# Six-axis spray painting arm

**Who needs it and why**
- Small paint shops spray housings, handles and fittings by hand. They want an arm, supplied with its own automatic spray gun, that fits an existing booth.
- The control cabinet is sold separately.

**Performance**
- Payload 5 kg at the tool flange, on top of the gun and its bracket
- Reach 716 mm, from the shoulder axis to the wrist centre
- At least 300°/s at the three main joints and 400°/s at the three wrist joints
- At least ±150° of turn on the base, ±170° of forearm roll and ±120° of wrist bend
- Repeatability ±0.1 mm at the flange
- At least 0.2 l/min of paint at 2 bar and 50 mPa·s
- Paint must never run before the atomising air, or after it

**Fit**
- At most 65 kg with the gun
- Base within a 400 x 400 mm pedestal top, cables and hoses aside
- Tool face to ISO 9409-1-31.5-4-M5
- The booth gives air at 5 bar through one switched 6 mm tube, paint through another 6 mm tube, and a steady supply of clean compressed air
- The cabinet has six 200 V servo drives

**Environment and safety**
- Explosive atmosphere, zone 1, to the IEC 60079 series
- Paint mist all day, wiped off with solvent
- After a power cut the arm must not sag, and must still know its joint positions

**Cost and making**
- 400 arms a year
- Factory cost at most €10,000 an arm, without the cabinet
- The maker is a robot builder with a machine shop, who buys castings in
- Tooling at most €6,000 for any one part
- Final assembly by two fitters with hand tools and a bench press

## Design

**What the shoulder must lift**

The reach fixes the links. I take 310 mm from shoulder to elbow, then 400 mm of forearm on a 70 mm elbow offset: 310 + √(400² + 70²) = 716 mm. The flange stands 80 mm beyond the wrist centre.

The worst static case is the arm stretched out level. My weight estimates are 11.3 kg for the lower arm with two motors, 3 kg for the elbow, 4 kg for the forearm, 1.3 kg for the wrist and 1.7 kg for gun and bracket. With the 5 kg payload, the shoulder holds 9.81 × (5×0.80 + 1.7×0.94 + 1.3×0.73 + 4×0.53 + 3×0.33 + 11.3×0.14) ≈ 110 N m. The elbow holds about 49 N m. The bend axis sees 3.9 N m from the payload and about as much from the gun.

±0.1 mm at 0.8 m is 26 arc seconds. A planetary gearbox with 3 arc minutes of play would let the flange move 0.7 mm, so every joint gets a strain wave unit. These are bought closed, with their own crossed roller bearing. A belt ahead of each one frees the motor's position.

| Joint | Motor | Belt × unit | Rated / peak, N m | Speed |
|---|---|---|---|---|
| turret | 400 W | 1 × 80 | 70 / 175 | 376°/s |
| shoulder | 600 W | 52/44 × 80 | 113 / 178 | 350°/s |
| elbow | 400 W | 1 × 80 | 61 / 96 | 400°/s |
| roll | 100 W | 42/28 × 50 | 16 / 44 | 450°/s |
| bend | 100 W | 1 × 80 | 15 / 29 | 450°/s |
| flange | 100 W | 1 × 50 | 11 / 23 | 720°/s |

At the shoulder the motor would give 1.91 × 52/44 × 80 × 0.7 = 126 N m, so the reducer's 113 N m is the limit. That leaves 3 N m, and this thin margin governs much of what follows. The turret swings about 7.2 kg m² at full stretch, so its 175 N m reaches 300°/s in roughly 0.2 s.

**Air inside, vapour outside**

For zone 1 I could put each motor in a flameproof case. But 3 N m at the forearm's 0.53 m is only 0.6 kg, and that has to cover two motors. Instead the hollow links form one sealed room of about 17 l, flushed with clean air and held above booth pressure. At 100 l/min, three minutes pass 300 l, about 18 room volumes, before the cabinet switches on. A pressure switch cuts the supplies under 1 mbar. After that only intrinsically safe circuits stay live: the purge switches, and the encoders' backup from a 3.6 V pack.

So every link up to the forearm must be a closed shell with few, well-screwed openings. Welded sheet would mean long leak-tight seams. Die casting breaks the €6,000 tooling limit. Sand casting needs only patterns and core boxes, and asks for 1.5° of draft and openings that carry the cores.

Cost also picks the metal. No joint lifts the base or the turret, so they are ductile iron, with walls of 12 and 8 mm; the 65 kg limit leaves room for it. The links that the shoulder lifts are aluminium A356, heat treated, with 4 mm walls in the lower arm and elbow.

**Where the motors go**

Motor 1 stands upright in the base, 72 mm beside the axis. Directly under the axis it would block the harness, and outside the drum it would need a sealed housing of its own.

The shoulder motor is 146 mm long, and the turret's drum is 96 mm wide between the arm's cheeks. Putting the motor across the turret would push the cheeks apart by at least 50 mm. I put it in the lower arm, in a hollow bridge between the cheeks, with the elbow motor beside it. From its mounting pad, 78 mm off the mid-plane, it ends 68 mm off on the other side.

A single-sided arm would be simpler, but the second cheek earns its place. Each joint has its reducer on the near side. On the far side a hollow 7075 journal runs in a 60 x 78 x 10 bearing, with a 52 mm hole for the harness.

The wrist motors lie across the forearm, 150 and 208.5 mm behind the wrist centre. A flange motor in the wrist would add 88 mm of length there, and would need wires and purge air across the bend. Instead a belt, a shaft and a pair of mitre gears take the drive through the bend axis, and no wire crosses it. Two pairs of sprung brushes earth wrist and gun past the greased bearings.

**Wires that twist, and stops that bend**

The harness rises through the hollow turret unit. Two tall brackets leave 325 mm free between ties, so 170° gives 523° a metre. Along the roll axis only 140 mm is free, and 190° gives 1,357° a metre. There the encoder supplies are loose wires, the data pairs are 1.3 mm cables, and the purge tube ends in a swivel.

At 376°/s the stretched arm holds about 150 J. A rubber pad that absorbs this would be large, so turret and shoulder each end on a soft stainless pin, 14 mm thick. It bends over and is then punched out and renewed.

**One hose, two jobs**

The booth switches one air line, so the gun must sequence itself. Air reaches a 20 mm piston and, through a needle valve, the air cap. At 4.5 bar the piston pulls with 0.45 × 302 mm² = 136 N, against 69 to 84 N of spring. The spring keeps the needle shut below about 69/30.2 = 2.3 bar, so air comes first and goes last. A needle valve that shuts would let paint run with no atomising air at all, so a flange on it meets the manifold one turn before the cone closes. The gap left is about 1.3 mm², against 4.3 mm² at the air cap: 5.5 × 1.3/4.3 = 1.7 bar absolute, or 0.7 bar of atomising air. As the needle starts to lift, at 2.3 bar, it is only about 0.2 bar. The needle shuts a 1.2 mm orifice; needle point and nozzle tip are hardened 420 stainless. A PTFE packing holds the paint, and a drained lantern separates it from the air seal. Body and barrel are turned 6061, with brass for piston, lantern and air valve.

**The smaller pieces**

At 400 a year, flat parts are laser cut: tapped steel plates that slide the motors to tighten belts, panels, gaskets and the bottom lid. Harness brackets are cut and bent. The pulleys of the four hollow reducers are made from toothed bar, and the others are stock. The tool flange is turned from pre-hardened 42CrMo4, because a seal and two brushes run on it. Bought parts cover motors with brakes and absolute encoders, belts, bearings, seals, gears and purge fittings.

**Building and opening it**

The fitters build upward. Reducer 1 and the hub go into the base, the turret is screwed on from below, and the lower arm slides over it. Each arm reducer enters from the near side, and its output screws are driven through the far bore before bearing and journal close it. Elbow, forearm and wrist follow. The bevel shaft and its bearings are pressed together on the bench. Panels, harnesses, covers and gun come last. Side covers expose the belts and plugs of arm and forearm. The battery board has two sockets, so a new pack goes on before the old one comes off.

**Against the brief**

- Payload 5 kg: to be tested. With the payload at the flange I estimate 110 of 113 N m at the shoulder, and links 5% heavier would use up the rest, so the castings must be weighed before release, and lightened if they are over. At full stretch the payload's centre may lie only about 50 mm ahead of the flange. Rated torque and top speed are not available together.
- Reach: met, 716 mm.
- Speeds: the gearing allows 350°/s at the slowest main joint and 450°/s at the slowest wrist joint. Under load it isn't shown: lifting the stretched arm at 300°/s takes 110 × 5.24 / 0.7 ≈ 820 W from the 600 W motor, so its short-time torque at 4,700 rpm must be checked.
- Travel: met by the joints, ±170° turret, ±190° roll, ±135° bend. Near full bend a gun that points back can touch the elbow or the lower arm. That stays open: the cabinet must block such poses, and whether it can is still to be checked.
- Repeatability: to be tested.
- Paint flow: to be tested; I estimate up to 0.27 l/min.
- Air before and after paint: to be tested, also with the needle valve at its stop, where I estimate 0.7 bar at the air cap, but 0.2 as the needle lifts. If that spits, the flange must stop the valve further open. Priming makes some mist, as the air can't be shut off.
- Mass: met by my estimate, about 59 of 65 kg. The elbow's new stops aren't in it, but the shoulder's margin keeps them far below the 6 kg left.
- Pedestal: met, 315 x 340 mm over glands and fittings.
- Tool face, gun tubes and 200 V drives: met, with four M5 on 31.5 mm, 6 mm push-in fittings and six 200 V motors. The clean air for the purge must be regulated to 2.5 bar outside the arm, and enters by 4 mm tubes.
- Zone 1, and mist with solvent wiping: to be tested.
- Power cut: brakes and battery are there; to be tested.
- Cost: not costed. Sand castings, iron below the shoulder, laser-cut plates and stock pulleys serve it.
- Tooling: not costed; patterns and core boxes replace dies.
- Assembly by two fitters: to be tested.

Some weak spots are not solved yet. The outside air hose can wind round the wrist and snag when the flange and another wrist axis are both near their ends, so it needs another route, or the same block in the cabinet. The wrist joints have limits only in the controller; I still have to work out what an overrun does to the roll's harness, and whether roll and bend need hard stops. The elbow's stops catch a slow overrun, not full speed. That one is the worst, as a broken stop could throw parts or the payload, and I count it as missed: before release the elbow must get stops that hold at 400°/s with 5 kg on the flange, and their weight comes out of the shoulder's 3 N m. Stretched out, forearm, gun and payload have about 2.3 kg m² about the elbow, so ½ × 2.3 × 7.0² ≈ 56 J, and the motor's rotor adds to that. Still to be worked out are a soft pin for each end that takes this, and the lugs and walls that hold it in two aluminium castings. The model doesn't have these stops yet.

design.py (build123d, millimetres) builds the pieces and their assembly, and ends with product, the parts list, where each made piece names the folder of its shop programs. Its other words: bodies: what moves as one, the first standing still; joins: how the copies of a body hold; joints: a tree, each at 0 in the pose drawn; holds_by: the pair that keeps a setting, or hand, or load; stops: copies that meet at the end of a range; couples: gears, screws, belts and cables; springs: their two ends; order: each copy with the way it comes from, and how far; show: about six seconds of the product at work; stands: false if it is held, hung or bolted down; mounted: what a wall, door or bench holds; comes_out: pulls right out; yearly: how many are made in a year; spec: the ratings, loads, sizes and flows of such a product; drives: what moves each axis; tools: tool points with their payload; harnesses: wires and cables with their ends, holds and runs, cut to length. Part 1 of 5:

FILE: design.py
"""Six-axis spray painting arm, 5 kg payload and 716 mm reach, with an automatic air spray gun."""

import math
from collections import defaultdict, namedtuple
from contextlib import contextmanager
from functools import cache

from build123d import *


# ---------------------------------------------------------------- axes and pose
SHOULDER_Z, LOWER_ARM, ELBOW_OFFSET, FOREARM, WRIST = 400, 310, 70, 400, 80
POSE = {"turret": -9, "shoulder": -28.5, "elbow": -10.5, "roll": 0, "bend": -99, "flange": 0}
# The controller's limits. Turret, shoulder and elbow have a stop just past both ends
TRAVEL = {"turret": (-170, 170), "shoulder": (-95, 120), "elbow": (-80, 95), "roll": (-190, 190), "bend": (-135, 135), "flange": (-360, 360)}

# ---------------------------------------------------------------- standards
WALL, COVER_WALL, ARM_COVER_WALL, FORE_COVER_WALL, DRAFT = 4, 3.2, 4, 3.5, 1.5
BASE_WALL, TURRET_WALL = 12, 8  # the two iron castings
PLATE_T, SIDE_PLATE_T, GASKET_T, GASKET_SET = 1.5, 1.2, 1, 0.8  # a gasket as cut, and as squeezed
LEAD_IN_RUN = 3  # an O-ring's lead-in is so many times as long as it is deep: 18 degrees, to ISO 3601-2
PITCH = {3: 0.5, 4: 0.7, 5: 0.8, 6: 1, 8: 1.25}
CLEAR = {3: 3.4, 4: 4.5, 5: 5.5, 6: 6.6, 8: 9}
HEAD = {3: 5.5, 4: 7, 5: 8.5, 6: 10, 8: 13}
KEY = {3: 2.5, 4: 3, 5: 4, 6: 5, 8: 6}
X, Y, Z, O = Vector(1, 0, 0), Vector(0, 1, 0), Vector(0, 0, 1), Vector(0, 0, 0)

# ---------------------------------------------------------------- drives
# Strain wave units. front, length, end: from the output face back to the flange, the body's back and the input's end.
# stub: length of a solid input shaft behind its shoulder.
Reducer = namedtuple("Reducer", "od flange pcd n m body front length out_d out_pcd out_n out_m bore in_d in_pcd end stub", defaults=(0,))
SIZE_25 = Reducer(115, 9, 102, 12, 4, 90, 12, 48.5, 76, 57, 12, 4, 29, 42, 35.5, 54.5)
SIZE_20 = Reducer(95, 8, 84, 12, 3, 74, 12, 44.5, 62, 46, 8, 4, 21, 34, 27.5, 50.5)
SIZE_17 = Reducer(84, 7, 74, 12, 3, 64, 13, 48.5, 54, 40, 12, 3, 19, 32, 25.5, 55.5)
FLAT_5 = Reducer(74, 5, 66, 8, 3, 56, 18.5, 26.5, 51, 26, 6, 4, 0, 8, 0, 36, stub=9)
FLAT_6 = FLAT_5._replace(out_pcd=46, out_n=8, out_m=3, end=51.5, stub=13.5)
PILOT = 2.5  # an output flange enters its link so far
# The pilot centres an output, and one dowel, as thick as its screws, clocks it: pressed into the link, it slips into the output's hole.
DOWEL_L, DOWEL_GRIP, DOWEL_PROUD, DOWEL_HOLE, CLAMP_T = {3: 8, 4: 10}, 0.02, 3.5, 5, 2
Motor = namedtuple("Motor", "square pilot pcd m flange shaft shaft_l length cap")
MOTOR_400 = Motor(60, 50, 70, 5, 7, 14, 30, 120, 50)
MOTOR_600 = MOTOR_400._replace(length=146)
MOTOR_100 = Motor(40, 30, 46, 4, 4, 8, 20, 88, 34)
ENCODER_L, BELT_PITCH, BELT_LAND = 20, 3, 0.38
GROOVE_R, GROOVE_DEEP, GROOVE_EDGE = 0.91, 1.28, 0.3  # HTD 3M
ShaftKey = namedtuple("ShaftKey", "width length in_shaft in_hub")
SHAFT_KEYS = {14: ShaftKey(5, 16, 3, 2.3), 8: ShaftKey(2, 8, 1.2, 1)}  # DIN 6885, by shaft
Belt = namedtuple("Belt", "driven driver length width")
BELTS = {1: Belt(52, 52, 300, 9), 2: Belt(52, 44, 435, 9), 3: Belt(44, 44, 486, 9), 4: Belt(42, 28, 195, 6), 5: Belt(28, 28, 384, 6), 6: Belt(28, 28, 501, 6)}


def pitch_r(teeth):
    return teeth * BELT_PITCH / (2 * math.pi)


def centres(belt):
    """The distance between the pulleys at which the belt is taut."""
    r1, r2 = pitch_r(belt.driven), pitch_r(belt.driver)
    free = belt.length - math.pi * (r1 + r2)
    return (free + math.sqrt(free**2 - 8 * (r1 - r2) ** 2)) / 4


JOINT_BEARING, WRIST_BEARING, SHAFT_BEARING = (60, 78, 10), (30, 42, 7), (8, 16, 5)  # bore, outside, width
# A support bearing's seat is bored to IT6: in aluminium 0.024 to 0.056 tight on 78 and 0.007 to 0.034 on 42, in iron N6, which closes the raceway by less than its C4 play.
# The ring goes in with retaining compound, which holds it when the warm aluminium lets go.
# Its inner ring slides on the journal; a wave spring loads both rings toward the seat's shoulder, and an O-ring under it keeps it from creeping.
SHOULDER_GRIP, ELBOW_GRIP, WRIST_GRIP, SHAFT_PLAY, FLOAT = 0.033, 0.056, 0.034, 0.02, 1
GRIP, SHAFT_GRIP = 0.015, 0.01  # the bevel shaft's bearings are pressed into their seats, and onto the shaft, which is ground to m5
Wave = namedtuple("Wave", "bore outside t waves free newtons")
WAVES = {"Joint": Wave(60.3, 65, 0.4, 6, 2.8, 120), "Wrist": Wave(30.2, 33.8, 0.3, 4, 2.1, 35)}
WAVE_PRESS, CREEP_CORD, CREEP_GROOVE = 0.15, 1.5, (2, 1.2)  # the groove: wide, deep
JOINT_SEAL, WRIST_SEAL, BEND_SEAL, SHAFT_SEAL, FLANGE_SEAL = (65, 78, 6), (35, 42, 4), (56, 64, 3), (8, 14, 4), (40, 47, 4)
JOURNAL_PILOT, JOURNAL_FLANGE, JOURNAL_PCD, JOURNAL_T = 80, 100, 91, 5
BRACKET_REACH, BRACKET_HOLES = 30, 14
Bracket = namedtuple("Bracket", "height t screws", defaults=((),))  # screws: holes for M3, from the leg's end
BRACKETS = {"Tall bracket": Bracket(110, 3), "Long bracket": Bracket(56, 1.5, (22, 30)), "Short bracket": Bracket(28, 1.5)}
HOME_KEY, HOME_KEY_DEEP = 5, 1.5  # at each axis's zero a gauge key enters a pair of keyways, or a gauge pin a pair of holes

# ---------------------------------------------------------------- base
FOOT, FOOT_T, FOOT_HOLES = 250, 12, 210
BASE_R, BASE_RING_R, BASE_TOP = 122, 111, 192
BOSS_W, BOSS_H, BOSS_Z, BOSS_CORNER = 166, 136, 103, 13
BOSS_NEAR, BOSS_REAR, BOSS_FAR = 142, 157, 182
WINDOW_W, WINDOW_H, PANEL_W, PANEL_H = 130, 102, 160, 130
PANEL_SCREWS = [(u, v) for u in (-71, 71) for v in (-48, 0, 48)] + [(0, -57), (0, 57)]
EYE_AT, EYE_SEAT = (-138, -45), 171
SEAT_1, DECK_UNDER, STANDOFF_L, HUB_PCD, HUB_ANGLE = 208, 192, 35, 130, 22.5
# Under the skirt the deck is a cone, 16 thick at the reducer and 7 at its foot; 250 N m of overturning moment stress it to about 25 MPa
DECK_TOP, DECK_R, DECK_FOOT, DECK_HAUNCH = 200, 72, (99, 185), 172
EARTH_OUTSIDE, EARTHS_INSIDE = (-45, 150), (171, 209)
LID_D, LID_T, LID_PCD, LID_RECESS, BASE_MOUTH, MOUTH_TAPER = 232, 2, 223, 6, 213, 14
OUTPUT_1 = SEAT_1 + SIZE_25.flange + SIZE_25.front
POINTER_X, POINTER_TOP, POINTER_W = 109.5, 199, 13
# Turret and shoulder end on a soft stainless pin that a cast lug bends over, and that is renewed after a crash. It yields at 230 N m, and takes
# the 150 J of arm, payload and rotor at full speed in 37 degrees of bend: 10 kN over 10 degrees of the turret, 15 kN over 7 of the shoulder
CRASH_PIN, CRASH_PIN_L, CRASH_BOSS, SHOULDER_CRASH = 14, 55, 28, 7
STOP_R, STOP_SEAT, STOP_SOCKET, STOP_RIB = 86, 204, 25, 7
STOP_PIN, STOP_PIN_L, STOP_SLEEVE, STOP_SLEEVE_L, OVERRUN = 10, 40, 18, 14, 1
PIN_GRIP = 0.03  # a pressed pin's hole is reamed so much under size
PAD_D, PAD_L, STOP_M = 20, 10, 8

# ---------------------------------------------------------------- turret (heights from the floor)
SKIRT_R, SKIRT_Z, SKIRT_TOP = 104, 194, 232
SKIRT_LIP, SKIRT_GAP = 5, 1.5  # the lip runs so far outside the base's buttress
DOME = [(86, 253), (30, 288)]
NECK_W, NECK = 92, [(240, -73, 84), (SHOULDER_Z, -66, 52)]  # height, rear, front
DRUM_R, DRUM_HALF, NECK_BLEND = 71, 48, 10
HATCH_X, HATCH_Z, HATCH_W, HATCH_H, HATCH_DEEP = -76, 298, 82, 70, 12
HUB_D, HUB_TOP, HUB_SPIGOT = 144, 236, 100
OUTPUT_Y, OUTPUT_WALL = DRUM_HALF - PILOT, 7
BEARING_Y = DRUM_HALF - 1 - JOINT_SEAL[2] - FLOAT - JOINT_BEARING[2]
TURRET_PORT_Y, TURRET_PORT_Z = -80, 249
SKIRT_LUG_Z, SKIRT_LUG_W, SHOULDER_LUG, HOME_BOSS, ELBOW_LUG, ELBOW_LUG_L = 227, 13, 19, 13, 15, 28
SHOULDER_PIN_R, SHOULDER_SOCKET = 76, 34

# ---------------------------------------------------------------- lower arm (x forward, z from the shoulder to the elbow)
ARM_R_LOW, ARM_R_TOP, ARM_R_BACK, ARM_R_FRONT = 73, 69, 280, 181
CHEEK_Y, ARM_SEAM, ARM_CROWN, ARM_BEVEL, ARM_SCREW_INSET = 70, 94, 22, 22, 7
ARM_SCREWS = {"top": (43, 124), "front": (142, 171, 200), "low": (10, -80), "back": (147, 164, 183, 203, 222)}  # degrees on each arc
RING_LOW, RING_TOP, RING_WALL = 64, 57, 5
RING_FACE, RING_SEAT = DRUM_HALF + 1.5, OUTPUT_Y + SIZE_25.front
BRIDGE = [(24, 93, 20), (-122, 118, 14), (-133, 158, 100), (-124, 212, 16), (-60, 212, 60), (13, 187, 18), (11, 140, 80)]
BRIDGE_COVE, BRIDGE_FLARE = 16, (3, 10)  # it blends into each cheek: over this length; all round, and upward
ARM_STOPS = [(52, 78), (82, 315)]
RING_LUG_R, RING_LUG_H, RING_LUG_ARC = 83, 7, (16, 34)
STOP_BOSS_Y, HOME_EAR_T, ARM_PURGE = 92, 8, (-53, 197)
MOTOR_PAD_Y, MOTOR_2_X, MOTOR_3_X = 78, -27, -90
MOTOR_2 = (MOTOR_2_X, math.sqrt(centres(BELTS[2]) ** 2 - MOTOR_2_X**2))
MOTOR_3 = (MOTOR_3_X, LOWER_ARM - math.sqrt(centres(BELTS[3]) ** 2 - MOTOR_3_X**2))
ARM_PLATE_SLOTS = [(u, v) for u in (-40, 40) for v in (-18, 18)]

# ---------------------------------------------------------------- elbow housing (x along the forearm)
ELBOW_R, ELBOW_W, ELBOW_SEAM, ELBOW_NOSE = 58, 93, -20, 81
ELBOW_ROWS = [(ELBOW_SEAM, 22, 145, 26), (0, 22, 145, 26), (20, 22, 145, 26), (42, 22, 143, 28), (62, 22, 133, 37), (ELBOW_NOSE, 23, 117, 45)]  # x, bottom, top, corner
ELBOW_BLEND, ELBOW_RIM_L, ELBOW_RIM_PROUD = 10, 9, 1.4
ELBOW_CAP_Z, ELBOW_CAP_W, ELBOW_CAP_H, ELBOW_CAP_DEEP = 100, 91, 88, 58
TOP_PAD_X, TOP_PAD_Z, TOP_PAD_L, TOP_PAD_W = 13, 147, 52, 42
NOSE_PLUG, NOSE_PLUG_Y = (66.5, 118.5), -24  # closes the thread for the shipping brace
OUTPUT_4, MOTOR_4_X, SMALL_PLATE_SLOT, ELBOW_BRACKET = 90, 21, 30, 45
ELBOW_EARTH_X, ELBOW_EARTH = -8, (30, 84)
SEAT_4 = OUTPUT_4 - SIZE_17.front - SIZE_17.flange
MOTOR_4_Z = ELBOW_OFFSET + centres(BELTS[4])

# ---------------------------------------------------------------- forearm and wrist (from the wrist centre)
FORE_R, FORE_REAR, FORE_CORNER, FORE_SEAM, FORE_CROWN, FORE_BEVEL = 46, -293, 28, 52, 17, 24
FORE_NECK_R, FORK_HALF, FORK_ROOT, FORE_SCREW_INSET = 42, 41, -117, 5
FORE_SCREW_X, FORE_SCREW_ANGLES = (-265, -170, -75), (-55, 0, 55)
FORE_DECK, OUTPUT_5, SEAT_6 = 44, 28, 38
FORE_BRACKET, FORE_EARTH, FORE_PURGE = (-246, -29), (-246, 30), (-133, -32)
FORK_FACE, END_CAP_D, END_CAP_T = -48, 47, 7
SEAT_5 = OUTPUT_5 + FLAT_5.front
OUTPUT_6 = SEAT_6 + FLAT_6.flange + FLAT_6.front
WRIST_R, WRIST_HALF, NOSE_R, NOSE_END = 42, 40, 39, 73
WRIST_PILOT, WRIST_JOURNAL_PCD, WRIST_BELT_Y = 44, 54, 59.5
WRIST_BEARING_Y = WRIST_HALF - 0.5 - WRIST_SEAL[2] - FLOAT - WRIST_BEARING[2]
MITRE_MODULE, MITRE_TEETH, MITRE_BACK, SHIM_T = 1.25, 20, 23, 0.5
BRUSH_M, BRUSH_L, BRUSH_Y, BRUSH_ANGLES = 4, 9, 33.7, (165, 195)
FLANGE_D, FLANGE_PCD, FLANGE_RECESS, FLANGE_PIN = 40, 31.5, 20, 5  # ISO 9409-1-31.5-4-M5

# ---------------------------------------------------------------- spray gun (z along the barrel from its rear face) and bracket
ADAPTER_D, ADAPTER_T, GUN_ARM_T, BLOCK_T, POST_D = 54, 14, 12, 24, 12
GUN_AT, GUN_ANGLE = (149, -2), 68  # the rear face from the flange: along axis 6 and across it; the barrel against axis 6
POST_Z, POST_SEAT, BLOCK_LOW, BLOCK_TOP, TONGUE_TOP, TONGUE_STEP = 7, 31, 40, 65, 86, 1
BLOCK_SCREWS, BLOCK_SETS = [(-9, 77), (8, 77)], (46, 59)
MANIFOLD_D, MANIFOLD_T, MANIFOLD_L = 64, 14, 68
BARREL_D, BARREL_END, BAND_D, BAND_END, GUN_NECK, GUN_NOSE, GUN_RING_D, GUN_CONE, GUN_TIP = 68, 180, 71, 24, 194, 211, 48.5, 233, 242
BARREL_THREAD, NOSE_THREAD, CAP_THREAD, POST_SPIGOT, TUBE_D, NEEDLE_D, PISTON_D, AIR_WAY_D = 60, 42, 22, 10, 10, 4, 20, 24
TIP_D, TIP_BORE, TIP_GRIP, ORIFICE, AIR_BORE, STEM_D, SEAT_ANGLE, NEEDLE_SEAT, NEEDLE_LIFT = 4, 2.4, 0.03, 1.2, 4.6, 1.6, 118, GUN_TIP - 0.7, 2
VALVE_M, VALVE_THREAD, VALVE_SEAT, VALVE_SEAT_D, VALVE_TAPER, VALVE_SET, VALVE_TURNS, VALVE_LEAST = 8, 12, 36, 2.5, 10, 1.5, 4, 1
FEED_Z, PILOT_Z, SPRAY_Z, WAY_D, WAY_R = 33, 39, 41.5, 3.5, 8
TUBE_Z, PISTON_Z, LANTERN_Z, GLAND_Z, WEEP_Z, PAINT_Z = (48, 203), (11, 20), (26, 34), 37, 31, 42
PORT_R, PORT_D, PORT_PITCH = 21, 9.73, 0.907  # G1/8
AIR_PORT, PAINT_PORT = 215, 270
WEEP_PORT, POST_PIN = 330, 24.5


# ================================================================ helpers
def polar(r, angle, centre=(0, 0)):
    return centre[0] + r * math.cos(math.radians(angle)), centre[1] + r * math.sin(math.radians(angle))


def bolt_circle(pcd, n, start=0):
    return [polar(pcd / 2, start + 360 * k / n) for k in range(n)]


def shifted(points, by):
    return [(u + by[0], v + by[1]) for u, v in points]


def bearing_of(point):
    return math.degrees(math.atan2(point[1], point[0]))


def level(z):
    return Plane.XY.offset(z)


def side(y):
    """The plane at y, with x and z as its coordinates."""
    return Plane.XZ.offset(-y)


def facing(y, at=(0, 0)):
    """The plane at y that looks away from the middle of its link."""
    return Plane((at[0], y, at[1]), X, Y if y > 0 else -Y)


def across(x, z=0):
    """The plane at x, with y and the height over z as its coordinates."""
    return Plane((x, 0, z), Y, X)


def turned(profile, plane=Plane.XY):
    """A solid of revolution about the plane's normal from (radius, height) corners; a third number rounds that corner."""
    with BuildPart() as solid:
        with BuildSketch(Plane(plane.origin, plane.x_dir, -plane.y_dir)):
            add(rounded_polygon(profile))
        revolve(axis=Axis(plane.origin, plane.z_dir))
    return solid.part


def rounded_polygon(corners):
    area = sum(a[0] * b[1] - a[1] * b[0] for a, b in zip(corners, corners[1:] + corners[:1]))
    with BuildSketch() as outline:
        Polygon(*[c[:2] for c in corners[:: 1 if area > 0 else -1]], align=None)
        for u, v, radius in (c for c in corners if len(c) == 3):
            fillet(outline.vertices().sort_by_distance((u, v, 0))[0], radius)
    return outline.sketch


def rounded_box(width, height, radius, at=(0, 0)):
    with BuildSketch() as outline:
        with Locations(at):
            RectangleRounded(width, height, radius)
    return outline.sketch


def slot(length, width, at=(0, 0), angle=0):
    with BuildSketch() as outline:
        with Locations(at):
            SlotOverall(length, width, rotation=angle)
    return outline.sketch


def hexagon(flats, z):
    with BuildSketch(level(z)) as outline:
        RegularPolygon(flats / 2, 6, major_radius=False)
    return outline.sketch


def ridged_box(width, height, radius, middle=0):
    """A rounded box whose top and bottom are drafted both ways from a parting line at u = 0."""
    w, h = width / 2, height / 2
    edge = h - w * SLOPE
    return rounded_polygon([(w, middle + edge, radius), (0, middle + h), (-w, middle + edge, radius), (-w, middle - edge, radius), (0, middle - h), (w, middle - edge, radius)])


def stud(at, way, d, length, draft=DRAFT):
    """A round boss that starts at a point with diameter d and narrows by its draft."""
    tip = d / 2 - length * math.tan(math.radians(draft))
    return turned([(0, 0), (d / 2, 0), (tip, length), (0, length)], Plane(at, z_dir=way))


class Holes(namedtuple("Holes", "name kind at out d depth thread pitch")):
    """Like holes with their mouths at the points "at", open toward "out". kind: drill, tap, ream, mill, back (a wall's far side), seat (H7), bore (H7 with a lead-in) or cone (an O-ring's lead-in, down to d)."""

    def solids(self):
        r, depth = self.d / 2, self.depth
        if self.kind == "tap":
            core = (self.d - self.pitch) / 2
            wall = [(r, 0), (r, -self.thread)] + ([(core, -self.thread), (core, -depth), (0, -depth - 0.36 * core)] if depth > self.thread else [(0, -depth)])
        elif self.kind == "bore":
            wall = [(r + 0.4, 0), (r, -0.4), (r, -depth), (0, -depth)]
        elif self.kind == "cone":
            wall = [(r + depth / LEAD_IN_RUN, 0), (r, -depth), (0, -depth)]
        else:
            wall = [(r, 0), (r, -depth), (0, -depth)]
        cutter = turned([(0, 0)] + wall)
        return [Plane(p, z_dir=self.out) * cutter for p in self.at]


class Pocket(namedtuple("Pocket", "name plane width height radius depth")):
    """A milled recess with its mouth on a plane."""

    kind = "pocket"

    @property
    def out(self):
        return self.plane.z_dir

    def solids(self):
        return [Solid.extrude(self.plane * rounded_box(self.width, self.height, self.radius).face(), -self.depth * self.out)]


class Keyway(namedtuple("Keyway", "name plane length width depth", defaults=(HOME_KEY, HOME_KEY_DEEP))):
    """A slot with round ends, along the x of the plane that its mouth lies on."""

    kind = "keyway"

    @property
    def out(self):
        return self.plane.z_dir

    def solids(self):
        return [Solid.extrude(self.plane * slot(self.length, self.width).face(), -self.depth * self.out)]


def holes(name, kind, plane, points, out, d, depth, thread=None, pitch=None):
    return Holes(name, kind, [plane.from_local_coords(p) for p in points], out, d, depth, thread or depth, pitch or PITCH.get(d))


def cutters(table):
    return [solid for row in table for solid in row.solids()]


def named(table, name):
    return next(row for row in table if row.name == name)


MID = [(0, 0)]
SLOPE = math.tan(math.radians(DRAFT))


# ================================================================ outer shapes of the links
# "stock" is what the foundry adds on the faces that are machined.
BASE_FACES = [Plane((0, -BOSS_NEAR, BOSS_Z), X, -Y), Plane((0, BOSS_FAR, BOSS_Z), -X, Y), Plane((-BOSS_REAR, 0, BOSS_Z), -Y, -X)]


def rear_boss_outline(inset=0, corner=BOSS_CORNER):
    return ridged_box(BOSS_W - 2 * inset, BOSS_H + BOSS_W * SLOPE - 2 * inset, corner)


@cache
def base_skin(stock=0):
    ridge = FOOT / 2 * SLOPE
    with BuildPart() as base:
        add(turned([(0, 8), (BASE_R, 8), (BASE_R, 181, 7), (BASE_RING_R, 184, 4), (BASE_RING_R, BASE_TOP, 4), (DECK_FOOT[0], BASE_TOP, 12), (DECK_R + 2, DECK_TOP, 20),
                    (58 - 2 * stock, SEAT_1 + stock), (0, SEAT_1 + stock)]))
        for face in BASE_FACES[:2]:  # side bosses
            extrude(face.offset(stock) * rounded_box(BOSS_W, BOSS_H, BOSS_CORNER), amount=abs(face.origin.Y) - 70, dir=-face.z_dir, taper=-DRAFT)
        extrude(BASE_FACES[2].offset(stock) * rear_boss_outline(), amount=BOSS_REAR - 70, dir=X)
        fillet([e for e in base.edges() if abs(math.hypot(*tuple(e @ 0.5)[:2]) - BASE_R) < 0.01 and all(abs(v.Z - BOSS_Z) < 71 for v in e.vertices()) and e.is_interior], 2.5)
        buttress = extrude(level(BASE_TOP - 2) * rounded_polygon([(-34, 50), (34, 50), (14, SKIRT_R), (-14, SKIRT_R)]), amount=20, mode=Mode.PRIVATE)  # round the crash pin
        reach = SKIRT_R - SKIRT_LIP - SKIRT_GAP
        add(buttress & turned([(60, BASE_TOP - 2), (reach, BASE_TOP - 2), (reach - 0.5, STOP_SEAT - 0.6), (60, STOP_SEAT + 0.5)]))
        extrude(side(0) * rounded_box(7, 17, 1.5, (POINTER_X, POINTER_TOP - 8.5)), amount=POINTER_W / 2, both=True, taper=DRAFT)  # home pointer
        half = FOOT / 2  # foot
        foot = extrude(level(-stock) * rounded_polygon([(half, half, 18), (-half, half, 18), (-half - ridge, 0), (-half, -half, 18), (half, -half, 18), (half + ridge, 0)]), amount=30, mode=Mode.PRIVATE)
        roof = extrude(across(0) * rounded_polygon([(-half, -stock), (half, -stock), (half, FOOT_T - ridge), (0, FOOT_T), (-half, FOOT_T - ridge)]), amount=FOOT, both=True, mode=Mode.PRIVATE)
        add(foot & roof)
    return base.part


def neck(inset):
    w, corner = NECK_W / 2 - inset, max(10 - inset, 4)
    sections = []
    for z, rear, front in NECK:
        ridge = [] if inset else [(rear - w * SLOPE, 0, 120)]  # drafts the back from the parting
        sections.append(level(z) * rounded_polygon([(rear + inset, -w, corner), (front - inset, -w, w - 6), (front - inset, w, w - 6), (rear + inset, w, corner), *ridge]))
    return Solid.make_loft([section.wire() for section in sections], ruled=True)


def drum(r, half, edge, stock, z=0):
    """A barrel along y, drafted from the middle."""
    end = r - half * SLOPE
    face = [(end, half, edge)] + ([(end - edge - 0.1, half), (end - edge - 0.3, half + stock)] if stock else []) + [(0, half + stock)]
    return turned([(c[0], -c[1], *c[2:]) for c in face[::-1]] + [(r, 0, 120)] + face, Plane((0, 0, z), Z, Y))


def stop_mate(at, angle, pad, lug):
    """Where the lug stands that a pad meets just past that angle of its joint, or the pad that a lug meets."""
    r = math.hypot(*at)
    apart = 2 * math.degrees(math.asin((pad + lug - 1) / 4 / r))  # draft takes 1 off the lug
    return polar(r, bearing_of(at) + angle + math.copysign(OVERRUN + apart, angle))


# The turret has a round lug for the front pad and a boss for the home pin; the elbow's lug is met on both its sides, and has that hole itself
SHOULDER_LUG_AT = stop_mate(ARM_STOPS[0], -TRAVEL["shoulder"][1] - SHOULDER_CRASH, PAD_D, SHOULDER_LUG)
SHOULDER_LUG_REAR = (-22, -91)
ELBOW_LUG_AT = stop_mate(*shifted(ARM_STOPS[1:], (0, -LOWER_ARM)), -TRAVEL["elbow"][0], PAD_D, ELBOW_LUG)
(BACK_STOP,) = shifted([stop_mate(ELBOW_LUG_AT, TRAVEL["elbow"][1], STOP_SLEEVE, ELBOW_LUG)], (0, LOWER_ARM))
# The shoulder's crash pin stands in the turret, between two lugs on the far cheek's ring; the front one bends it over before the pad is squeezed
PIN_HALF_ANGLE, FRONT_LUG_ANGLE = math.degrees(math.asin(CRASH_PIN / 2 / SHOULDER_PIN_R)), 60
SHOULDER_PIN_ANGLE = FRONT_LUG_ANGLE - TRAVEL["shoulder"][1] - 2 * OVERRUN - PIN_HALF_ANGLE
BACK_LUG_ANGLE = SHOULDER_PIN_ANGLE + TRAVEL["shoulder"][0] - OVERRUN - PIN_HALF_ANGLE
SHOULDER_PIN_AT = polar(SHOULDER_PIN_R, SHOULDER_PIN_ANGLE, (0, SHOULDER_Z))
HOME_EARS = [SHOULDER_LUG_REAR, *shifted([ELBOW_LUG_AT], (0, LOWER_ARM))]
LUG_END = CHEEK_Y - 2


def blend(body, r, z, radius, half):
    """A body with its cove into a barrel along y, cut off at their sides."""
    rear = body.bounding_box().min.X
    with BuildPart() as joined:
        add(body)
        add(drum(r - 0.3, 2 * half, 1, 0, z))
        fillet([e for e in joined.edges(Select.NEW) if e.center().X > rear + 0.1], radius)
        extrude(side(0) * rounded_box(400, 400, 1, (0, z)), amount=half, both=True, mode=Mode.INTERSECT)
    return joined.part


@cache
def turret_skin(stock=0):
    with BuildPart() as turret:
        add(turned([(0, SKIRT_Z - stock), (SKIRT_R, SKIRT_Z - stock), (SKIRT_R, SKIRT_TOP, 14), (*DOME[0], 60), DOME[1], (0, DOME[1][1])], Plane(O, -X, Z)))
        add(blend(neck(0), DRUM_R, SHOULDER_Z, NECK_BLEND, NECK_W / 2 + 0.3))
        fillet(turret.edges(Select.NEW), 12)
        add(drum(DRUM_R, DRUM_HALF, 1.5, stock, SHOULDER_Z))
        extrude(across(HATCH_X - stock, HATCH_Z) * ridged_box(HATCH_W + 2, HATCH_H + 4, 9), amount=14)
        add([stud((x, 40, SHOULDER_Z + z), Y, d, LUG_END - 40) for (x, z), d in ((SHOULDER_LUG_AT, SHOULDER_LUG), (SHOULDER_LUG_REAR, HOME_BOSS))])
        add(stud((SHOULDER_PIN_AT[0], 40, SHOULDER_PIN_AT[1]), Y, CRASH_BOSS, DRUM_HALF - 40.2))
    return turret.part


def arm_arcs():
    """Centre and radius of the four tangent arcs of the lower arm's outline; the hollow front has a negative radius."""
    arcs = {"low": ((0, 0), ARM_R_LOW), "top": ((0, LOWER_ARM), ARM_R_TOP)}
    for name, r in (("back", ARM_R_BACK), ("front", -ARM_R_FRONT)):
        a, b = abs(r - ARM_R_LOW), abs(r - ARM_R_TOP)
        z = (a * a - b * b + LOWER_ARM**2) / (2 * LOWER_ARM)
        arcs[name] = ((math.sqrt(a * a - z * z), z), r)
    return arcs


def arm_point(arc, angle, inset):
    centre, r = arm_arcs()[arc]
    return polar(abs(r - inset), angle, centre)


def arm_outline(inset=0):
    def joint(end, flank):
        (x, z), r = arm_arcs()[flank]
        return arm_point(end, math.degrees(math.atan2(z - arm_arcs()[end][0][1], x)) + 180 * (r > 0), inset)

    with BuildSketch() as outline:
        with BuildLine():
            ThreePointArc(joint("low", "back"), arm_point("low", -60, inset), joint("low", "front"))
            ThreePointArc(joint("low", "front"), arm_point("front", 180, inset), joint("top", "front"))
            ThreePointArc(joint("top", "front"), arm_point("top", 60, inset), joint("top", "back"))
            ThreePointArc(joint("top", "back"), arm_point("back", 180, inset), joint("low", "back"))
        make_face()
    return outline.sketch


ARM_SCREW_AT = [arm_point(arc, angle, ARM_SCREW_INSET) for arc, angles in ARM_SCREWS.items() for angle in angles]


def bridge_outline(inset=0):
    with BuildSketch() as outline:
        add(rounded_polygon(BRIDGE))
        if inset:
            offset(amount=-inset)
    return outline.sketch


def bridge_cove():
    """The bridge's near end, which flares into the cheek along an ellipse."""
    sections = []
    for along, spread in ((math.sin(a), 1 - math.cos(a)) for a in map(math.radians, (0, 20, 40, 60, 80))):
        with BuildSketch(side(-CHEEK_Y + BRIDGE_COVE - along * (BRIDGE_COVE + 0.5))) as section:
            add(rounded_polygon([(x, z + spread * BRIDGE_FLARE[1] * (z > MOTOR_3[1]), r) for x, z, r in BRIDGE]))
            if spread:
                offset(amount=spread * BRIDGE_FLARE[0])
        sections.append(section.sketch.wire())
    return Solid.make_loft(sections)


def bridge_bosses():
    """Two threads of motor 2's plate and one of motor 3's lie at the bridge's lower wall, and end blind in these"""
    rear, front = [(v, u) for u, v in ARM_PLATE_SLOTS if u < 0]
    return [stud((x, -CHEEK_Y, z), Y, 11, 7) for x, z in shifted([rear, front], MOTOR_2) + shifted([rear], MOTOR_3)]


@cache
def lower_arm_skin(stock=0):
    rim = ARM_SEAM - CHEEK_Y
    with BuildPart() as arm:
        extrude(side(-CHEEK_Y) * arm_outline(-rim * SLOPE), amount=rim + stock, dir=-Y, taper=DRAFT)
        fillet(arm.faces().sort_by(Axis.Y)[-1].edges(), 2.5)
        for z, r in ((0, RING_LOW), (LOWER_ARM, RING_TOP)):
            add(stud((0, -CHEEK_Y, z), Y, 2 * r, CHEEK_Y - RING_FACE + stock))
        add(bridge_cove())
        mirror(about=Plane.XZ)
        extrude(side(0) * bridge_outline(), amount=CHEEK_Y - BRIDGE_COVE, both=True)
        add(bridge_bosses())
        for angle, way in ((FRONT_LUG_ANGLE, 1), (BACK_LUG_ANGLE, -1)):  # lugs for the crash pin
            top, tail = (angle + way * arc for arc in RING_LUG_ARC)
            corners = [polar(RING_LOW - 4, angle), (*polar(RING_LUG_R, angle), 1.5), (*polar(RING_LUG_R, top), 10), polar(RING_LOW - 4, tail)]
            extrude(side(CHEEK_Y + WALL) * rounded_polygon(corners), amount=WALL + RING_LUG_H, dir=-Y)
        for (x, z), angle in zip(ARM_STOPS, (32, 4)):  # lugs of the stop pads
            with BuildSketch(side(CHEEK_Y)):
                with Locations(polar(-5, angle, (x, z))):
                    RectangleRounded(30, 26, 8, rotation=angle)
            extrude(amount=16, dir=Y, taper=DRAFT)
        for at, angle in zip(HOME_EARS, map(bearing_of, (SHOULDER_LUG_REAR, ELBOW_LUG_AT))):  # ears for the home pin
            extrude(side(CHEEK_Y) * slot(38, 18, polar(-10, angle, at), angle), amount=HOME_EAR_T, dir=Y, taper=DRAFT)
    return arm.part


def domed(outline, rim, crown, bevel, inset=0):
    """The body of a side cover on z = 0: an upright rim, a wide bevel and a flat crown. With inset: the hollow under it."""
    lean = inset * math.tan(math.atan2(bevel, crown - rim) / 2)
    flat = inset * math.tan(math.atan2(crown - rim, bevel) / 2)
    knee = rim - lean
    with BuildPart() as dome:
        extrude(outline(inset), amount=knee, dir=Z, taper=2 * DRAFT)
        run = bevel + flat - inset - 2 * SLOPE * knee
        extrude(dome.faces().sort_by(Axis.Z)[-1], amount=crown - inset - knee, taper=math.degrees(math.atan2(run, crown - inset - knee)))
        fillet(dome.edges().group_by(Axis.Z)[-1], 12 - inset)
        fillet([e for e in dome.edges() if abs(e.start_point().Z - knee) + abs(e.end_point().Z - knee) < 1e-4], 6 - inset)
    return dome.part


def elbow_body(inset=0):
    rows = [(x, low + inset, top - inset * (1.2 if x > 50 else 1), r - inset) for x, low, top, r in ELBOW_ROWS]
    return Solid.make_loft([(across(x) * ridged_box(ELBOW_W - 2 * inset, top - low, r, (low + top) / 2)).wire() for x, low, top, r in rows])


def elbow_rim():
    """The outline of the rim that the cover seats on."""
    _, _, top, corner = ELBOW_ROWS[0]
    return across(ELBOW_SEAM, ELBOW_CAP_Z) * ridged_box(ELBOW_W + 2 * ELBOW_RIM_PROUD, 2 * (top + ELBOW_RIM_PROUD - ELBOW_CAP_Z), corner + ELBOW_RIM_PROUD)


@cache
def elbow_skin(stock=0):
    with BuildPart() as elbow:
        add(blend(elbow_body(), ELBOW_R, 0, ELBOW_BLEND, ELBOW_W / 2 + 0.3))
        rim = elbow_rim()
        extrude(rim, amount=ELBOW_RIM_L, dir=X)
        if stock:
            extrude(rim.face().split(level(ELBOW_R)), amount=stock, dir=-X)
            extrude(across(ELBOW_NOSE, ELBOW_OFFSET) * ridged_box(ELBOW_W - 0.4, ELBOW_W, 45), amount=stock, dir=X)
        add(drum(ELBOW_R, DRUM_HALF, 1, stock))
        extrude(Plane((TOP_PAD_X, 0, TOP_PAD_Z + stock), Y, Z) * ridged_box(TOP_PAD_W + 2, TOP_PAD_L + 3, 6), amount=-stock - 6)
        extrude(side(40) * slot(ELBOW_LUG_L, ELBOW_LUG, ELBOW_LUG_AT, bearing_of(ELBOW_LUG_AT)), amount=LUG_END - 40, dir=Y, taper=DRAFT)
    return elbow.part


def fore_outline(inset=0):
    r, corner = FORE_R - inset, FORE_CORNER - inset
    with BuildSketch() as outline:
        with BuildLine():
            FilletPolyline((0, r), (FORE_REAR + inset, r), (FORE_REAR + inset, -r), (0, -r), radius=corner)
            ThreePointArc((0, -r), (r, 0), (0, r))
        make_face()
    return outline.sketch


FORE_SCREW_AT = [(x, s * (FORE_R - FORE_SCREW_INSET)) for x in FORE_SCREW_X for s in (-1, 1)] + [polar(FORE_R - FORE_SCREW_INSET, a) for a in FORE_SCREW_ANGLES]
FORE_NECK_X, FORE_OUTPUT = ELBOW_NOSE + 1.5 - FOREARM, OUTPUT_4 - FOREARM


def fork_gap(stock=0):
    """The room between the prongs; where the wrist turns, their faces are milled."""
    end = FORE_R + 20
    prong = [(FORK_ROOT, FORK_HALF, 14)] + [(FORK_FACE + 0.5, FORK_HALF), (FORK_FACE + 3, FORK_HALF - stock)] * (stock > 0) + [(end, FORK_HALF - stock)]
    with BuildPart() as gap:
        extrude(rounded_polygon(prong + [(x, -y, *corner) for x, y, *corner in prong[::-1]]), amount=end, both=True)
    return gap.part


@cache
def forearm_skin(stock=0):
    with BuildPart() as arm:
        extrude(side(0) * fore_outline(-1), amount=FORE_SEAM + stock, dir=-Y, taper=math.degrees(math.atan2(1, FORE_SEAM)))
        mirror(about=Plane.XZ)
        add(turned([(0, -stock), (FORE_NECK_R, -stock), (FORE_NECK_R, 18, 40), (FORE_NECK_R + 2, 52), (0, 52)], across(FORE_NECK_X)))
    return arm.part


@cache
def wrist_skin(stock=0):
    with BuildPart() as wrist:
        add(drum(WRIST_R, WRIST_HALF, 2, stock))
        add(turned([(0, 0), (NOSE_R - 3, 0), (NOSE_R, 24, 40), (NOSE_R, WRIST_R + 5), (0, WRIST_R + 5)], across(0)))
        split(bisect_by=across(SEAT_6 + stock), keep=Keep.BOTTOM)
    return wrist.part


def cap_body(width, height, corner, deep, edge, inset=0):
    """The body of a deep cover on z = 0. With inset: the hollow under it."""
    with BuildPart() as cap:
        extrude(rounded_box(width - 2 * inset, height - 2 * inset, corner - inset), amount=deep - inset, taper=DRAFT)
        fillet(cap.edges().group_by(Axis.Z)[-1], edge - inset)
    return cap.part


TURRET = Rot(0, 0, POSE["turret"])
ARM = TURRET * Pos(0, 0, SHOULDER_Z) * Rot(0, POSE["shoulder"], 0)
ELBOW = ARM * Pos(0, 0, LOWER_ARM) * Rot(0, -POSE["elbow"], 0)
FORE = ELBOW * Pos(FOREARM, 0, ELBOW_OFFSET) * Rot(POSE["roll"], 0, 0)
HAND = FORE * Rot(0, -POSE["bend"], 0)
TOOL = HAND * Pos(WRIST, 0, 0) * Rot(POSE["flange"], 0, 0)
GUN_SIDE = Pos(GUN_AT[0], 0, GUN_AT[1]) * Rot(0, -GUN_ANGLE, 0)  # in the tool's frame: x along the barrel, z up the post
GUN = TOOL * GUN_SIDE * Plane(O, Y, X).location


# ================================================================ castings
# Base and turret are ductile iron. The links that the shoulder lifts are A356, heat treated to T6 by the foundry.
def tapped(name, plane, points, out, m, thread):
    """Blind threads, drilled three pitches deeper."""
    return holes(name, "tap", plane, points, out, m, thread + 3 * PITCH[m], thread)


def flange_screws(unit):
    return bolt_circle(unit.pcd, unit.n, 180 / unit.n)


def output_screws(unit):
    return bolt_circle(unit.out_pcd, unit.out_n, 180 / unit.out_n)


def output_pin(unit):
    return [(unit.out_pcd / 2, 0)]


def bracket_screws(at, angle):
    """The two screws of a harness bracket whose leg lies at that angle from them."""
    return [polar(BRACKET_HOLES / 2, angle + s, at) for s in (-90, 90)]


PRINT = 25  # cores reach so far out of their openings

# ---------------------------------------------------------------- base
STANDOFFS = bolt_circle(HUB_PCD, 4, 45)
LID_SCREWS = bolt_circle(LID_PCD, 18, 15)
DRIVER_HOLES = bolt_circle(HUB_PCD, 8, HUB_ANGLE + POSE["turret"])
DECK_EARTHS = [polar(HUB_PCD / 2, angle) for angle in EARTHS_INSIDE]
GAUGE_PORT = (-123, 95)
BASE_CUTS = [
    holes("lid recess", "mill", level(0), MID, -Z, LID_D + 2, LID_RECESS),
    tapped("lid screws", level(LID_RECESS), LID_SCREWS, -Z, 4, 7.2),
    holes("floor bolts", "drill", level(0), bolt_circle(FOOT_HOLES * math.sqrt(2), 4, 45), -Z, 11, FOOT_T),
    holes("reducer seat", "bore", level(SEAT_1), MID, Z, SIZE_25.body, SEAT_1 - DECK_UNDER + 2),
    holes("deck underside", "back", level(DECK_UNDER - 3), MID, -Z, 2 * DECK_R, 3),
    tapped("reducer screws", level(SEAT_1), flange_screws(SIZE_25), Z, 4, 9),
    holes("plug seats", "mill", level(SEAT_1), DRIVER_HOLES, Z, 13, SEAT_1 - DECK_TOP),
    holes("spot faces", "mill", level(SEAT_1), STANDOFFS + DECK_EARTHS, Z, 7, SEAT_1 - DECK_TOP),
    holes("standoffs", "tap", level(DECK_TOP), STANDOFFS, Z, 5, DECK_TOP - DECK_UNDER),
    holes("earth screws", "tap", level(DECK_TOP), DECK_EARTHS, Z, 5, DECK_TOP - DECK_UNDER),
    holes("driver holes", "drill", level(DECK_TOP), DRIVER_HOLES, Z, 11, DECK_TOP + 2 - DECK_UNDER),
    holes("crash pin", "bore", level(STOP_SEAT), [(0, STOP_R)], Z, CRASH_PIN - PIN_GRIP, STOP_SOCKET),
    holes("punch hole", "drill", level(STOP_SEAT), [(0, STOP_R)], Z, 8, STOP_SOCKET + WALL + 1),
    holes("earth terminal seat", "mill", level(EYE_SEAT + 2), [EARTH_OUTSIDE], Z, 19, 2),
    holes("earth terminal", "tap", level(EYE_SEAT), [EARTH_OUTSIDE], Z, 5, 12),
    Keyway("home keyway", Plane((POINTER_X, 0, POINTER_TOP), X, Z), 14, depth=POINTER_TOP - SKIRT_Z),
    holes("eye seat", "mill", level(EYE_SEAT + 2), [EYE_AT], Z, 19, 2),
    holes("eye bolt", "tap", level(EYE_SEAT), [EYE_AT], Z, 6, 12),
    holes("gauge port seat", "mill", side(-BOSS_W / 2), [GAUGE_PORT], -Y, 11, 0.5),
    holes("gauge port", "tap", side(0.5 - BOSS_W / 2), [GAUGE_PORT], -Y, 5, BASE_WALL),
    *[tapped(f"panel {k}", face, PANEL_SCREWS, face.z_dir, 4, 7.2) for k, face in enumerate(BASE_FACES)],
]


@cache
def base_room():
    r, mouth, bore, ledge = BASE_R - BASE_WALL, BASE_MOUTH / 2, SIZE_25.body / 2 - 2, LID_RECESS + BASE_WALL
    with BuildPart() as room:
        add(turned([(0, -PRINT - 3), (mouth, -PRINT), (mouth, ledge), (r, ledge + MOUTH_TAPER), (r, DECK_HAUNCH, 8), (*DECK_FOOT, 30), (DECK_R + 5, DECK_UNDER + 0.2, 10),
                    (DECK_R - 0.1, DECK_UNDER + 0.2), (DECK_R - 1, DECK_UNDER - 2), (bore, DECK_UNDER - 2), (bore, SEAT_1 + PRINT), (0, SEAT_1 + PRINT + 2)]))
        for face in BASE_FACES:
            outline = rear_boss_outline(BASE_WALL, 5) if face is BASE_FACES[2] else rounded_box(BOSS_W - 2 * BASE_WALL, BOSS_H - 2 * BASE_WALL, 5)
            extrude(face.offset(-BASE_WALL) * outline, amount=abs(face.origin.X + face.origin.Y) - 70, dir=-face.z_dir, taper=0 if face is BASE_FACES[2] else -DRAFT)
            fillet([e for e in room.edges() if face.offset(-BASE_WALL).contains(e @ 0.5, 0.01)], 3)
            extrude(face.offset(-BASE_WALL) * rounded_box(WINDOW_W, WINDOW_H, 10), amount=BASE_WALL + PRINT, taper=DRAFT)
        add(stud((0, STOP_R, STOP_SEAT), -Z, CRASH_BOSS, STOP_SOCKET + WALL + 1), mode=Mode.SUBTRACT)  # the crash pin's socket, on a rib from wall to wall
        extrude(level(STOP_SEAT) * rounded_box(2 * BASE_R, STOP_RIB, 1, (0, STOP_R)), amount=-STOP_SOCKET - 3, mode=Mode.SUBTRACT)
    return room.part


def make_base():
    with BuildPart() as base:
        add(base_skin())
        add(base_room(), mode=Mode.SUBTRACT)
        add(cutters(BASE_CUTS), mode=Mode.SUBTRACT)
    return base.part


# ---------------------------------------------------------------- the barrels of shoulder and elbow
def barrel_cuts(unit, z, grip):
    """Reducer output on the near side, support bearing and seal on the far side."""
    return [
        holes("output pilot", "bore", side(-DRUM_HALF), [(0, z)], -Y, unit.out_d, PILOT),
        holes("output screws", "drill", side(-OUTPUT_Y), shifted(output_screws(unit), (0, z)), -Y, CLEAR[unit.out_m], OUTPUT_WALL + 2),
        holes("output pin", "ream", side(-OUTPUT_Y), shifted(output_pin(unit), (0, z)), -Y, unit.out_m - DOWEL_GRIP, OUTPUT_WALL + 2),
        holes("bearing shoulder", "mill", side(DRUM_HALF), [(0, z)], Y, JOINT_BEARING[1] - 5, DRUM_HALF - BEARING_Y + 4),
        holes("bearing seat", "bore", side(DRUM_HALF), [(0, z)], Y, JOINT_BEARING[1] - grip, DRUM_HALF - BEARING_Y),
        holes("screw face", "mill", side(OUTPUT_WALL + 2 - OUTPUT_Y), [(0, z)], Y, unit.out_pcd + 12, 2),
    ]


def barrel_room(unit, r, z, t):
    wall, pad, seat = DRUM_HALF - t, OUTPUT_WALL + 2 - OUTPUT_Y, JOINT_BEARING[1] / 2
    face, r, boss = unit.out_pcd / 2 + 5, r - t, seat + t + 1
    return turned([(0, pad), (face, pad), (face + 1, pad - 3), (unit.out_d / 2 + 2, pad - 3), (unit.out_d / 2 + 7, -wall, 3), (r - 1, -wall, 3), (r, 0), (r - 1, wall, 3), (boss, wall, 3), (boss - 1, BEARING_Y - 4),
                   (seat - 4.5, BEARING_Y - 4), (seat - 6, DRUM_HALF + PRINT), (0, DRUM_HALF + PRINT)], Plane((0, 0, z), -X, Y))


# ---------------------------------------------------------------- turret
HATCH = Plane((HATCH_X, 0, HATCH_Z), -Y, -X)
HATCH_SCREWS = [(u, v) for u in (-33, 33) for v in (-27, 27)]
TURRET_EARTH = (0, -26)
HUB_SCREWS = bolt_circle(HUB_PCD, 8, HUB_ANGLE)
TURRET_CUTS = [
    *barrel_cuts(SIZE_25, SHOULDER_Z, SHOULDER_GRIP),
    holes("home pin", "ream", side(LUG_END), shifted([SHOULDER_LUG_REAR], (0, SHOULDER_Z)), Y, HOME_KEY, 6),
    holes("crash pin", "bore", side(DRUM_HALF), [SHOULDER_PIN_AT], Y, CRASH_PIN - PIN_GRIP, SHOULDER_SOCKET),
    holes("punch hole", "drill", side(DRUM_HALF), [SHOULDER_PIN_AT], Y, 8, SHOULDER_SOCKET + WALL + 1),
    holes("hub face", "mill", level(HUB_TOP - 2), MID, -Z, HUB_D + 6, 2),
    holes("hub pilot", "bore", level(HUB_TOP), MID, -Z, HUB_SPIGOT, 10),
    holes("hub screws", "tap", level(HUB_TOP), HUB_SCREWS, -Z, 5, 14, 12),
    Keyway("home keyway", Plane((SKIRT_R - SKIRT_LIP / 2, 0, SKIRT_Z), X, -Z), 12, depth=3),
    holes("gauge port seat", "mill", side(TURRET_PORT_Y - 18), [(0, TURRET_PORT_Z)], -Y, 16, 18),
    holes("gauge port", "tap", side(TURRET_PORT_Y), [(0, TURRET_PORT_Z)], -Y, 5, 8),
    tapped("earth screw", HATCH, [TURRET_EARTH], -X, 4, 8.3),
    tapped("cover screws", HATCH, HATCH_SCREWS, -X, 4, 8.3),
]

@cache
def turret_room():
    lip, r, bore, floor = SKIRT_R - SKIRT_LIP, SKIRT_R - TURRET_WALL, HUB_SPIGOT / 2 - 2, HUB_TOP + 10
    slant = math.atan2(DOME[1][1] - DOME[0][1], DOME[0][0] - DOME[1][0])
    roof = DOME[1][1] - TURRET_WALL / math.cos(slant)
    with BuildPart() as room:
        add(neck(TURRET_WALL))
        split(bisect_by=level(floor + 3))
        split(bisect_by=level(SHOULDER_Z - 15), keep=Keep.BOTTOM)
        add(stud((0, -DRUM_HALF, SHOULDER_Z), Y, 110, 2 * DRUM_HALF, 0), mode=Mode.SUBTRACT)
        add(turned([(0, SKIRT_Z - PRINT - 3), (lip, SKIRT_Z - PRINT), (lip, STOP_SEAT + 1), (r, SKIRT_TOP - 12), (r, HUB_TOP + 1, 10), (75, HUB_TOP + 1), (73, HUB_TOP - 2), (bore, HUB_TOP - 2), (bore, floor),
                    (DOME[1][0] + (roof - floor) / math.tan(slant), floor, 3), (DOME[1][0], roof), (0, roof)], Plane(O, -X, Z)))
        add(barrel_room(SIZE_25, DRUM_R, SHOULDER_Z, TURRET_WALL))
        extrude(HATCH.offset(-16) * rounded_box(66, 42, 8), amount=16 + PRINT)
        add(stud((0, -STOP_R, TURRET_PORT_Z + 11), -Z, 30, 24, 8), mode=Mode.SUBTRACT)
        tip = SKIRT_LUG_W / 2  # the lug that meets the base's crash pin
        flank = [(tip, SKIRT_LUG_Z, 1.5), (tip, HUB_TOP - 2.5, 3), (tip + 5, HUB_TOP + 2)]
        extrude(side(10 - STOP_R) * rounded_polygon(flank + [(-x, *rest) for x, *rest in flank[::-1]]), amount=SKIRT_R - STOP_R + 10, dir=-Y, mode=Mode.SUBTRACT)
        x, z = SHOULDER_PIN_AT  # the socket of the shoulder's crash pin, on a rib from wall to wall
        add(stud((x, DRUM_HALF, z), -Y, CRASH_BOSS, SHOULDER_SOCKET + WALL + 1, 3), mode=Mode.SUBTRACT)
        extrude(level(z) * rounded_polygon([(-DRUM_R, DRUM_HALF), (-DRUM_R, 40), (x, 16), (DRUM_R, 12), (DRUM_R, DRUM_HALF)]), amount=STOP_RIB / 2, both=True, mode=Mode.SUBTRACT)
    return room.part


def make_turret():
    with BuildPart() as turret:
        add(turret_skin())
        add(turret_room(), mode=Mode.SUBTRACT)
        add(cutters(TURRET_CUTS), mode=Mode.SUBTRACT)
    return turret.part


# ---------------------------------------------------------------- lower arm
ARM_BRACKETS, ARM_BRACKET_Y, ARM_EARTHS = [(-66, 80), (-74, 240)], 81, [(-90, 92), (-91, 226), (-107, 226)]
ARM_AXES = ((0, SIZE_25, RING_LOW), (LOWER_ARM, SIZE_20, RING_TOP))


def arm_joint_cuts(n, z, unit, ring):
    depth = RING_SEAT - RING_FACE
    return [
        *[holes(f"ring face {n}", "back", side(s * (RING_FACE - 3)), [(0, z)], -Y * s, 2 * ring + 2, 3) for s in (-1, 1)],
        holes(f"reducer face {n}", "mill", side(-RING_SEAT - 2), [(0, z)], -Y, unit.od + 2, 2),
        holes(f"reducer seat {n}", "bore", side(-RING_SEAT), [(0, z)], -Y, unit.body, depth + 2.5),
        holes(f"reducer screws {n}", "tap", side(-RING_SEAT), [(u, z + v) for u, v in flange_screws(unit)], -Y, unit.m, depth),
        holes(f"journal face {n}", "mill", side(RING_SEAT + 2), [(0, z)], Y, JOURNAL_FLANGE + 2, 2),
        holes(f"journal seat {n}", "bore", side(RING_SEAT), [(0, z)], Y, JOURNAL_PILOT, depth + 2.5),
        holes(f"journal screws {n}", "tap", side(RING_SEAT), [(u, z + v) for u, v in bolt_circle(JOURNAL_PCD, 4)], Y, 4, depth),
    ]


ARM_CUTS = [
    *[cut for n, axis in enumerate(ARM_AXES, 2) for cut in arm_joint_cuts(n, *axis)],
    *[tapped(f"cover {name}", side(s * ARM_SEAM), ARM_SCREW_AT, Y * s, 4, 10.5) for name, s in (("near", -1), ("far", 1))],
    *[Pocket("motor pad", facing(-MOTOR_PAD_Y - 2, (x, z + s * 41)), 60, 22, 5.5, 2) for x, z in (MOTOR_2, MOTOR_3) for s in (-1, 1)],
    *[holes(f"motor plate {n}", "tap", side(-MOTOR_PAD_Y), [(x + v, z + u) for u, v in ARM_PLATE_SLOTS], -Y, 5, 12, 9.6) for n, (x, z) in ((2, MOTOR_2), (3, MOTOR_3))],
    *[Pocket("bracket pad", facing(ARM_BRACKET_Y + 2, at), 20, 34, 5.5, 2) for at in ARM_BRACKETS],
    tapped("brackets", side(ARM_BRACKET_Y), [p for at in ARM_BRACKETS for p in bracket_screws(at, 0)], Y, 4, 6),
    holes("purge outlet", "tap", side(-CHEEK_Y - WALL), [ARM_PURGE], -Y, 5, WALL),
    holes("earth seats", "mill", side(ARM_BRACKET_Y + 2), ARM_EARTHS, Y, 13, 2),
    tapped("earth screws", side(ARM_BRACKET_Y), ARM_EARTHS, Y, 4, 6),
    holes("stop pin", "ream", side(STOP_BOSS_Y), [BACK_STOP], Y, STOP_PIN - PIN_GRIP, STOP_BOSS_Y - CHEEK_Y + 1),
    holes("home pins", "ream", side(CHEEK_Y + HOME_EAR_T), HOME_EARS, Y, HOME_KEY, HOME_EAR_T + 1),
    holes("stop screws", "tap", side(CHEEK_Y + 16), ARM_STOPS, Y, STOP_M, 16),
]


@cache
def lower_arm_cheeks(stock=0):
    """The arm with both cheeks hollowed from their open sides."""
    floor = CHEEK_Y + WALL
    with BuildPart() as tray:
        extrude(side(-floor) * arm_outline(WALL + 0.6), amount=30, dir=-Y, taper=-2)
        fillet(tray.faces().sort_by(Axis.Y)[-1].edges(), 3)
        for z, _, ring in ARM_AXES:
            add(stud((0, -RING_SEAT - 2, z), -Y, 2 * (ring - RING_WALL), 20, -2))
        add([stud((x, 1 - floor, z), -Y, 10.5, 32, 2) for x, z in ARM_SCREW_AT], mode=Mode.SUBTRACT)
    with BuildPart() as arm:
        add(lower_arm_skin(stock))
        add([tray.part, tray.part.mirror(Plane.XZ)], mode=Mode.SUBTRACT)
        for x, z in (MOTOR_2, MOTOR_3):
            for s in (-1, 1):
                extrude(facing(-floor, (x, z + s * 41)) * rounded_box(50, 15, 5), amount=MOTOR_PAD_Y + 2 - floor, taper=3)
        for at in ARM_BRACKETS:
            extrude(facing(floor, at) * rounded_box(13, 27, 5), amount=ARM_BRACKET_Y + 2 - floor, taper=3)
        add([stud((x, floor, z), Y, 11, ARM_BRACKET_Y + 2 - floor, 3) for x, z in ARM_EARTHS])
        add(stud((BACK_STOP[0], floor, BACK_STOP[1]), Y, 25, STOP_BOSS_Y - floor, 8))
    return arm.part


@cache
def lower_arm_room():
    with BuildPart() as room:
        extrude(side(-CHEEK_Y) * bridge_outline(WALL), amount=2 * CHEEK_Y, dir=Y)
        extrude(room.faces().sort_by(Axis.Y)[-1], amount=PRINT, taper=2)
        add(bridge_bosses(), mode=Mode.SUBTRACT)
        with BuildSketch(side(-CHEEK_Y)):  # the motors pass through here
            with Locations(MOTOR_2, MOTOR_3):
                RectangleRounded(65, 66, 3)
        extrude(amount=12, dir=-Y)
    return room.part


def make_lower_arm():
    with BuildPart() as arm:
        add(lower_arm_cheeks())
        add(lower_arm_room(), mode=Mode.SUBTRACT)
        add(cutters(ARM_CUTS), mode=Mode.SUBTRACT)
    return arm.part


# ---------------------------------------------------------------- elbow housing
ELBOW_REAR = Plane((ELBOW_SEAM, 0, ELBOW_CAP_Z), -Y, -X)
ELBOW_TOP = Plane((TOP_PAD_X, 0, TOP_PAD_Z), X, Z)
ELBOW_CAP_SCREWS = [(u, v) for u in (-41, 41) for v in (-16, 16)]
TOP_SCREWS = [(u, v) for u in (-20, 20) for v in (15, -15)]
SMALL_PLATE_SLOTS = [(0, -SMALL_PLATE_SLOT), (0, SMALL_PLATE_SLOT)]
LEDGE_4 = MOTOR_4_X + MOTOR_100.m
ELBOW_CUTS = [
    *barrel_cuts(SIZE_20, 0, ELBOW_GRIP),
    holes("bracket", "tap", side(-OUTPUT_Y), bracket_screws((0, 0), ELBOW_BRACKET), -Y, 4, OUTPUT_WALL + 2),
    holes("home pin", "ream", side(LUG_END), [ELBOW_LUG_AT], Y, HOME_KEY, 6),
    Keyway("home keyway", facing(ELBOW_W / 2, (ELBOW_NOSE, ELBOW_OFFSET)), 16),
    holes("reducer face", "mill", across(ELBOW_NOSE, ELBOW_OFFSET), MID, X, SIZE_17.od + 1, ELBOW_NOSE - SEAT_4),
    holes("reducer seat", "bore", across(SEAT_4, ELBOW_OFFSET), MID, X, SIZE_17.body, 30),
    holes("reducer screws", "tap", across(SEAT_4, ELBOW_OFFSET), flange_screws(SIZE_17), X, 3, 8, 6.5),
    Pocket("motor ledges", Plane((LEDGE_4 - 2, 0, MOTOR_4_Z), -Y, -X), 73, 22, 5.5, 2),
    holes("motor plate 4", "tap", across(LEDGE_4, MOTOR_4_Z), [(v, u) for u, v in SMALL_PLATE_SLOTS], -X, 5, 8),
    holes("earth seat", "mill", across(ELBOW_EARTH_X - 2), [ELBOW_EARTH], -X, 12, 2),
    holes("earth screw", "tap", across(ELBOW_EARTH_X), [ELBOW_EARTH], -X, 4, 7),
    holes("cover screws", "tap", ELBOW_REAR, ELBOW_CAP_SCREWS, -X, 4, 10, 8.2),
    holes("nose plug seat", "mill", side(NOSE_PLUG_Y - 17), [NOSE_PLUG], -Y, 9.5, 17),
    tapped("nose plug", side(NOSE_PLUG_Y), [NOSE_PLUG], -Y, 5, 7.5),
    holes("top screws", "tap", ELBOW_TOP, TOP_SCREWS, Z, 4, 8),
]
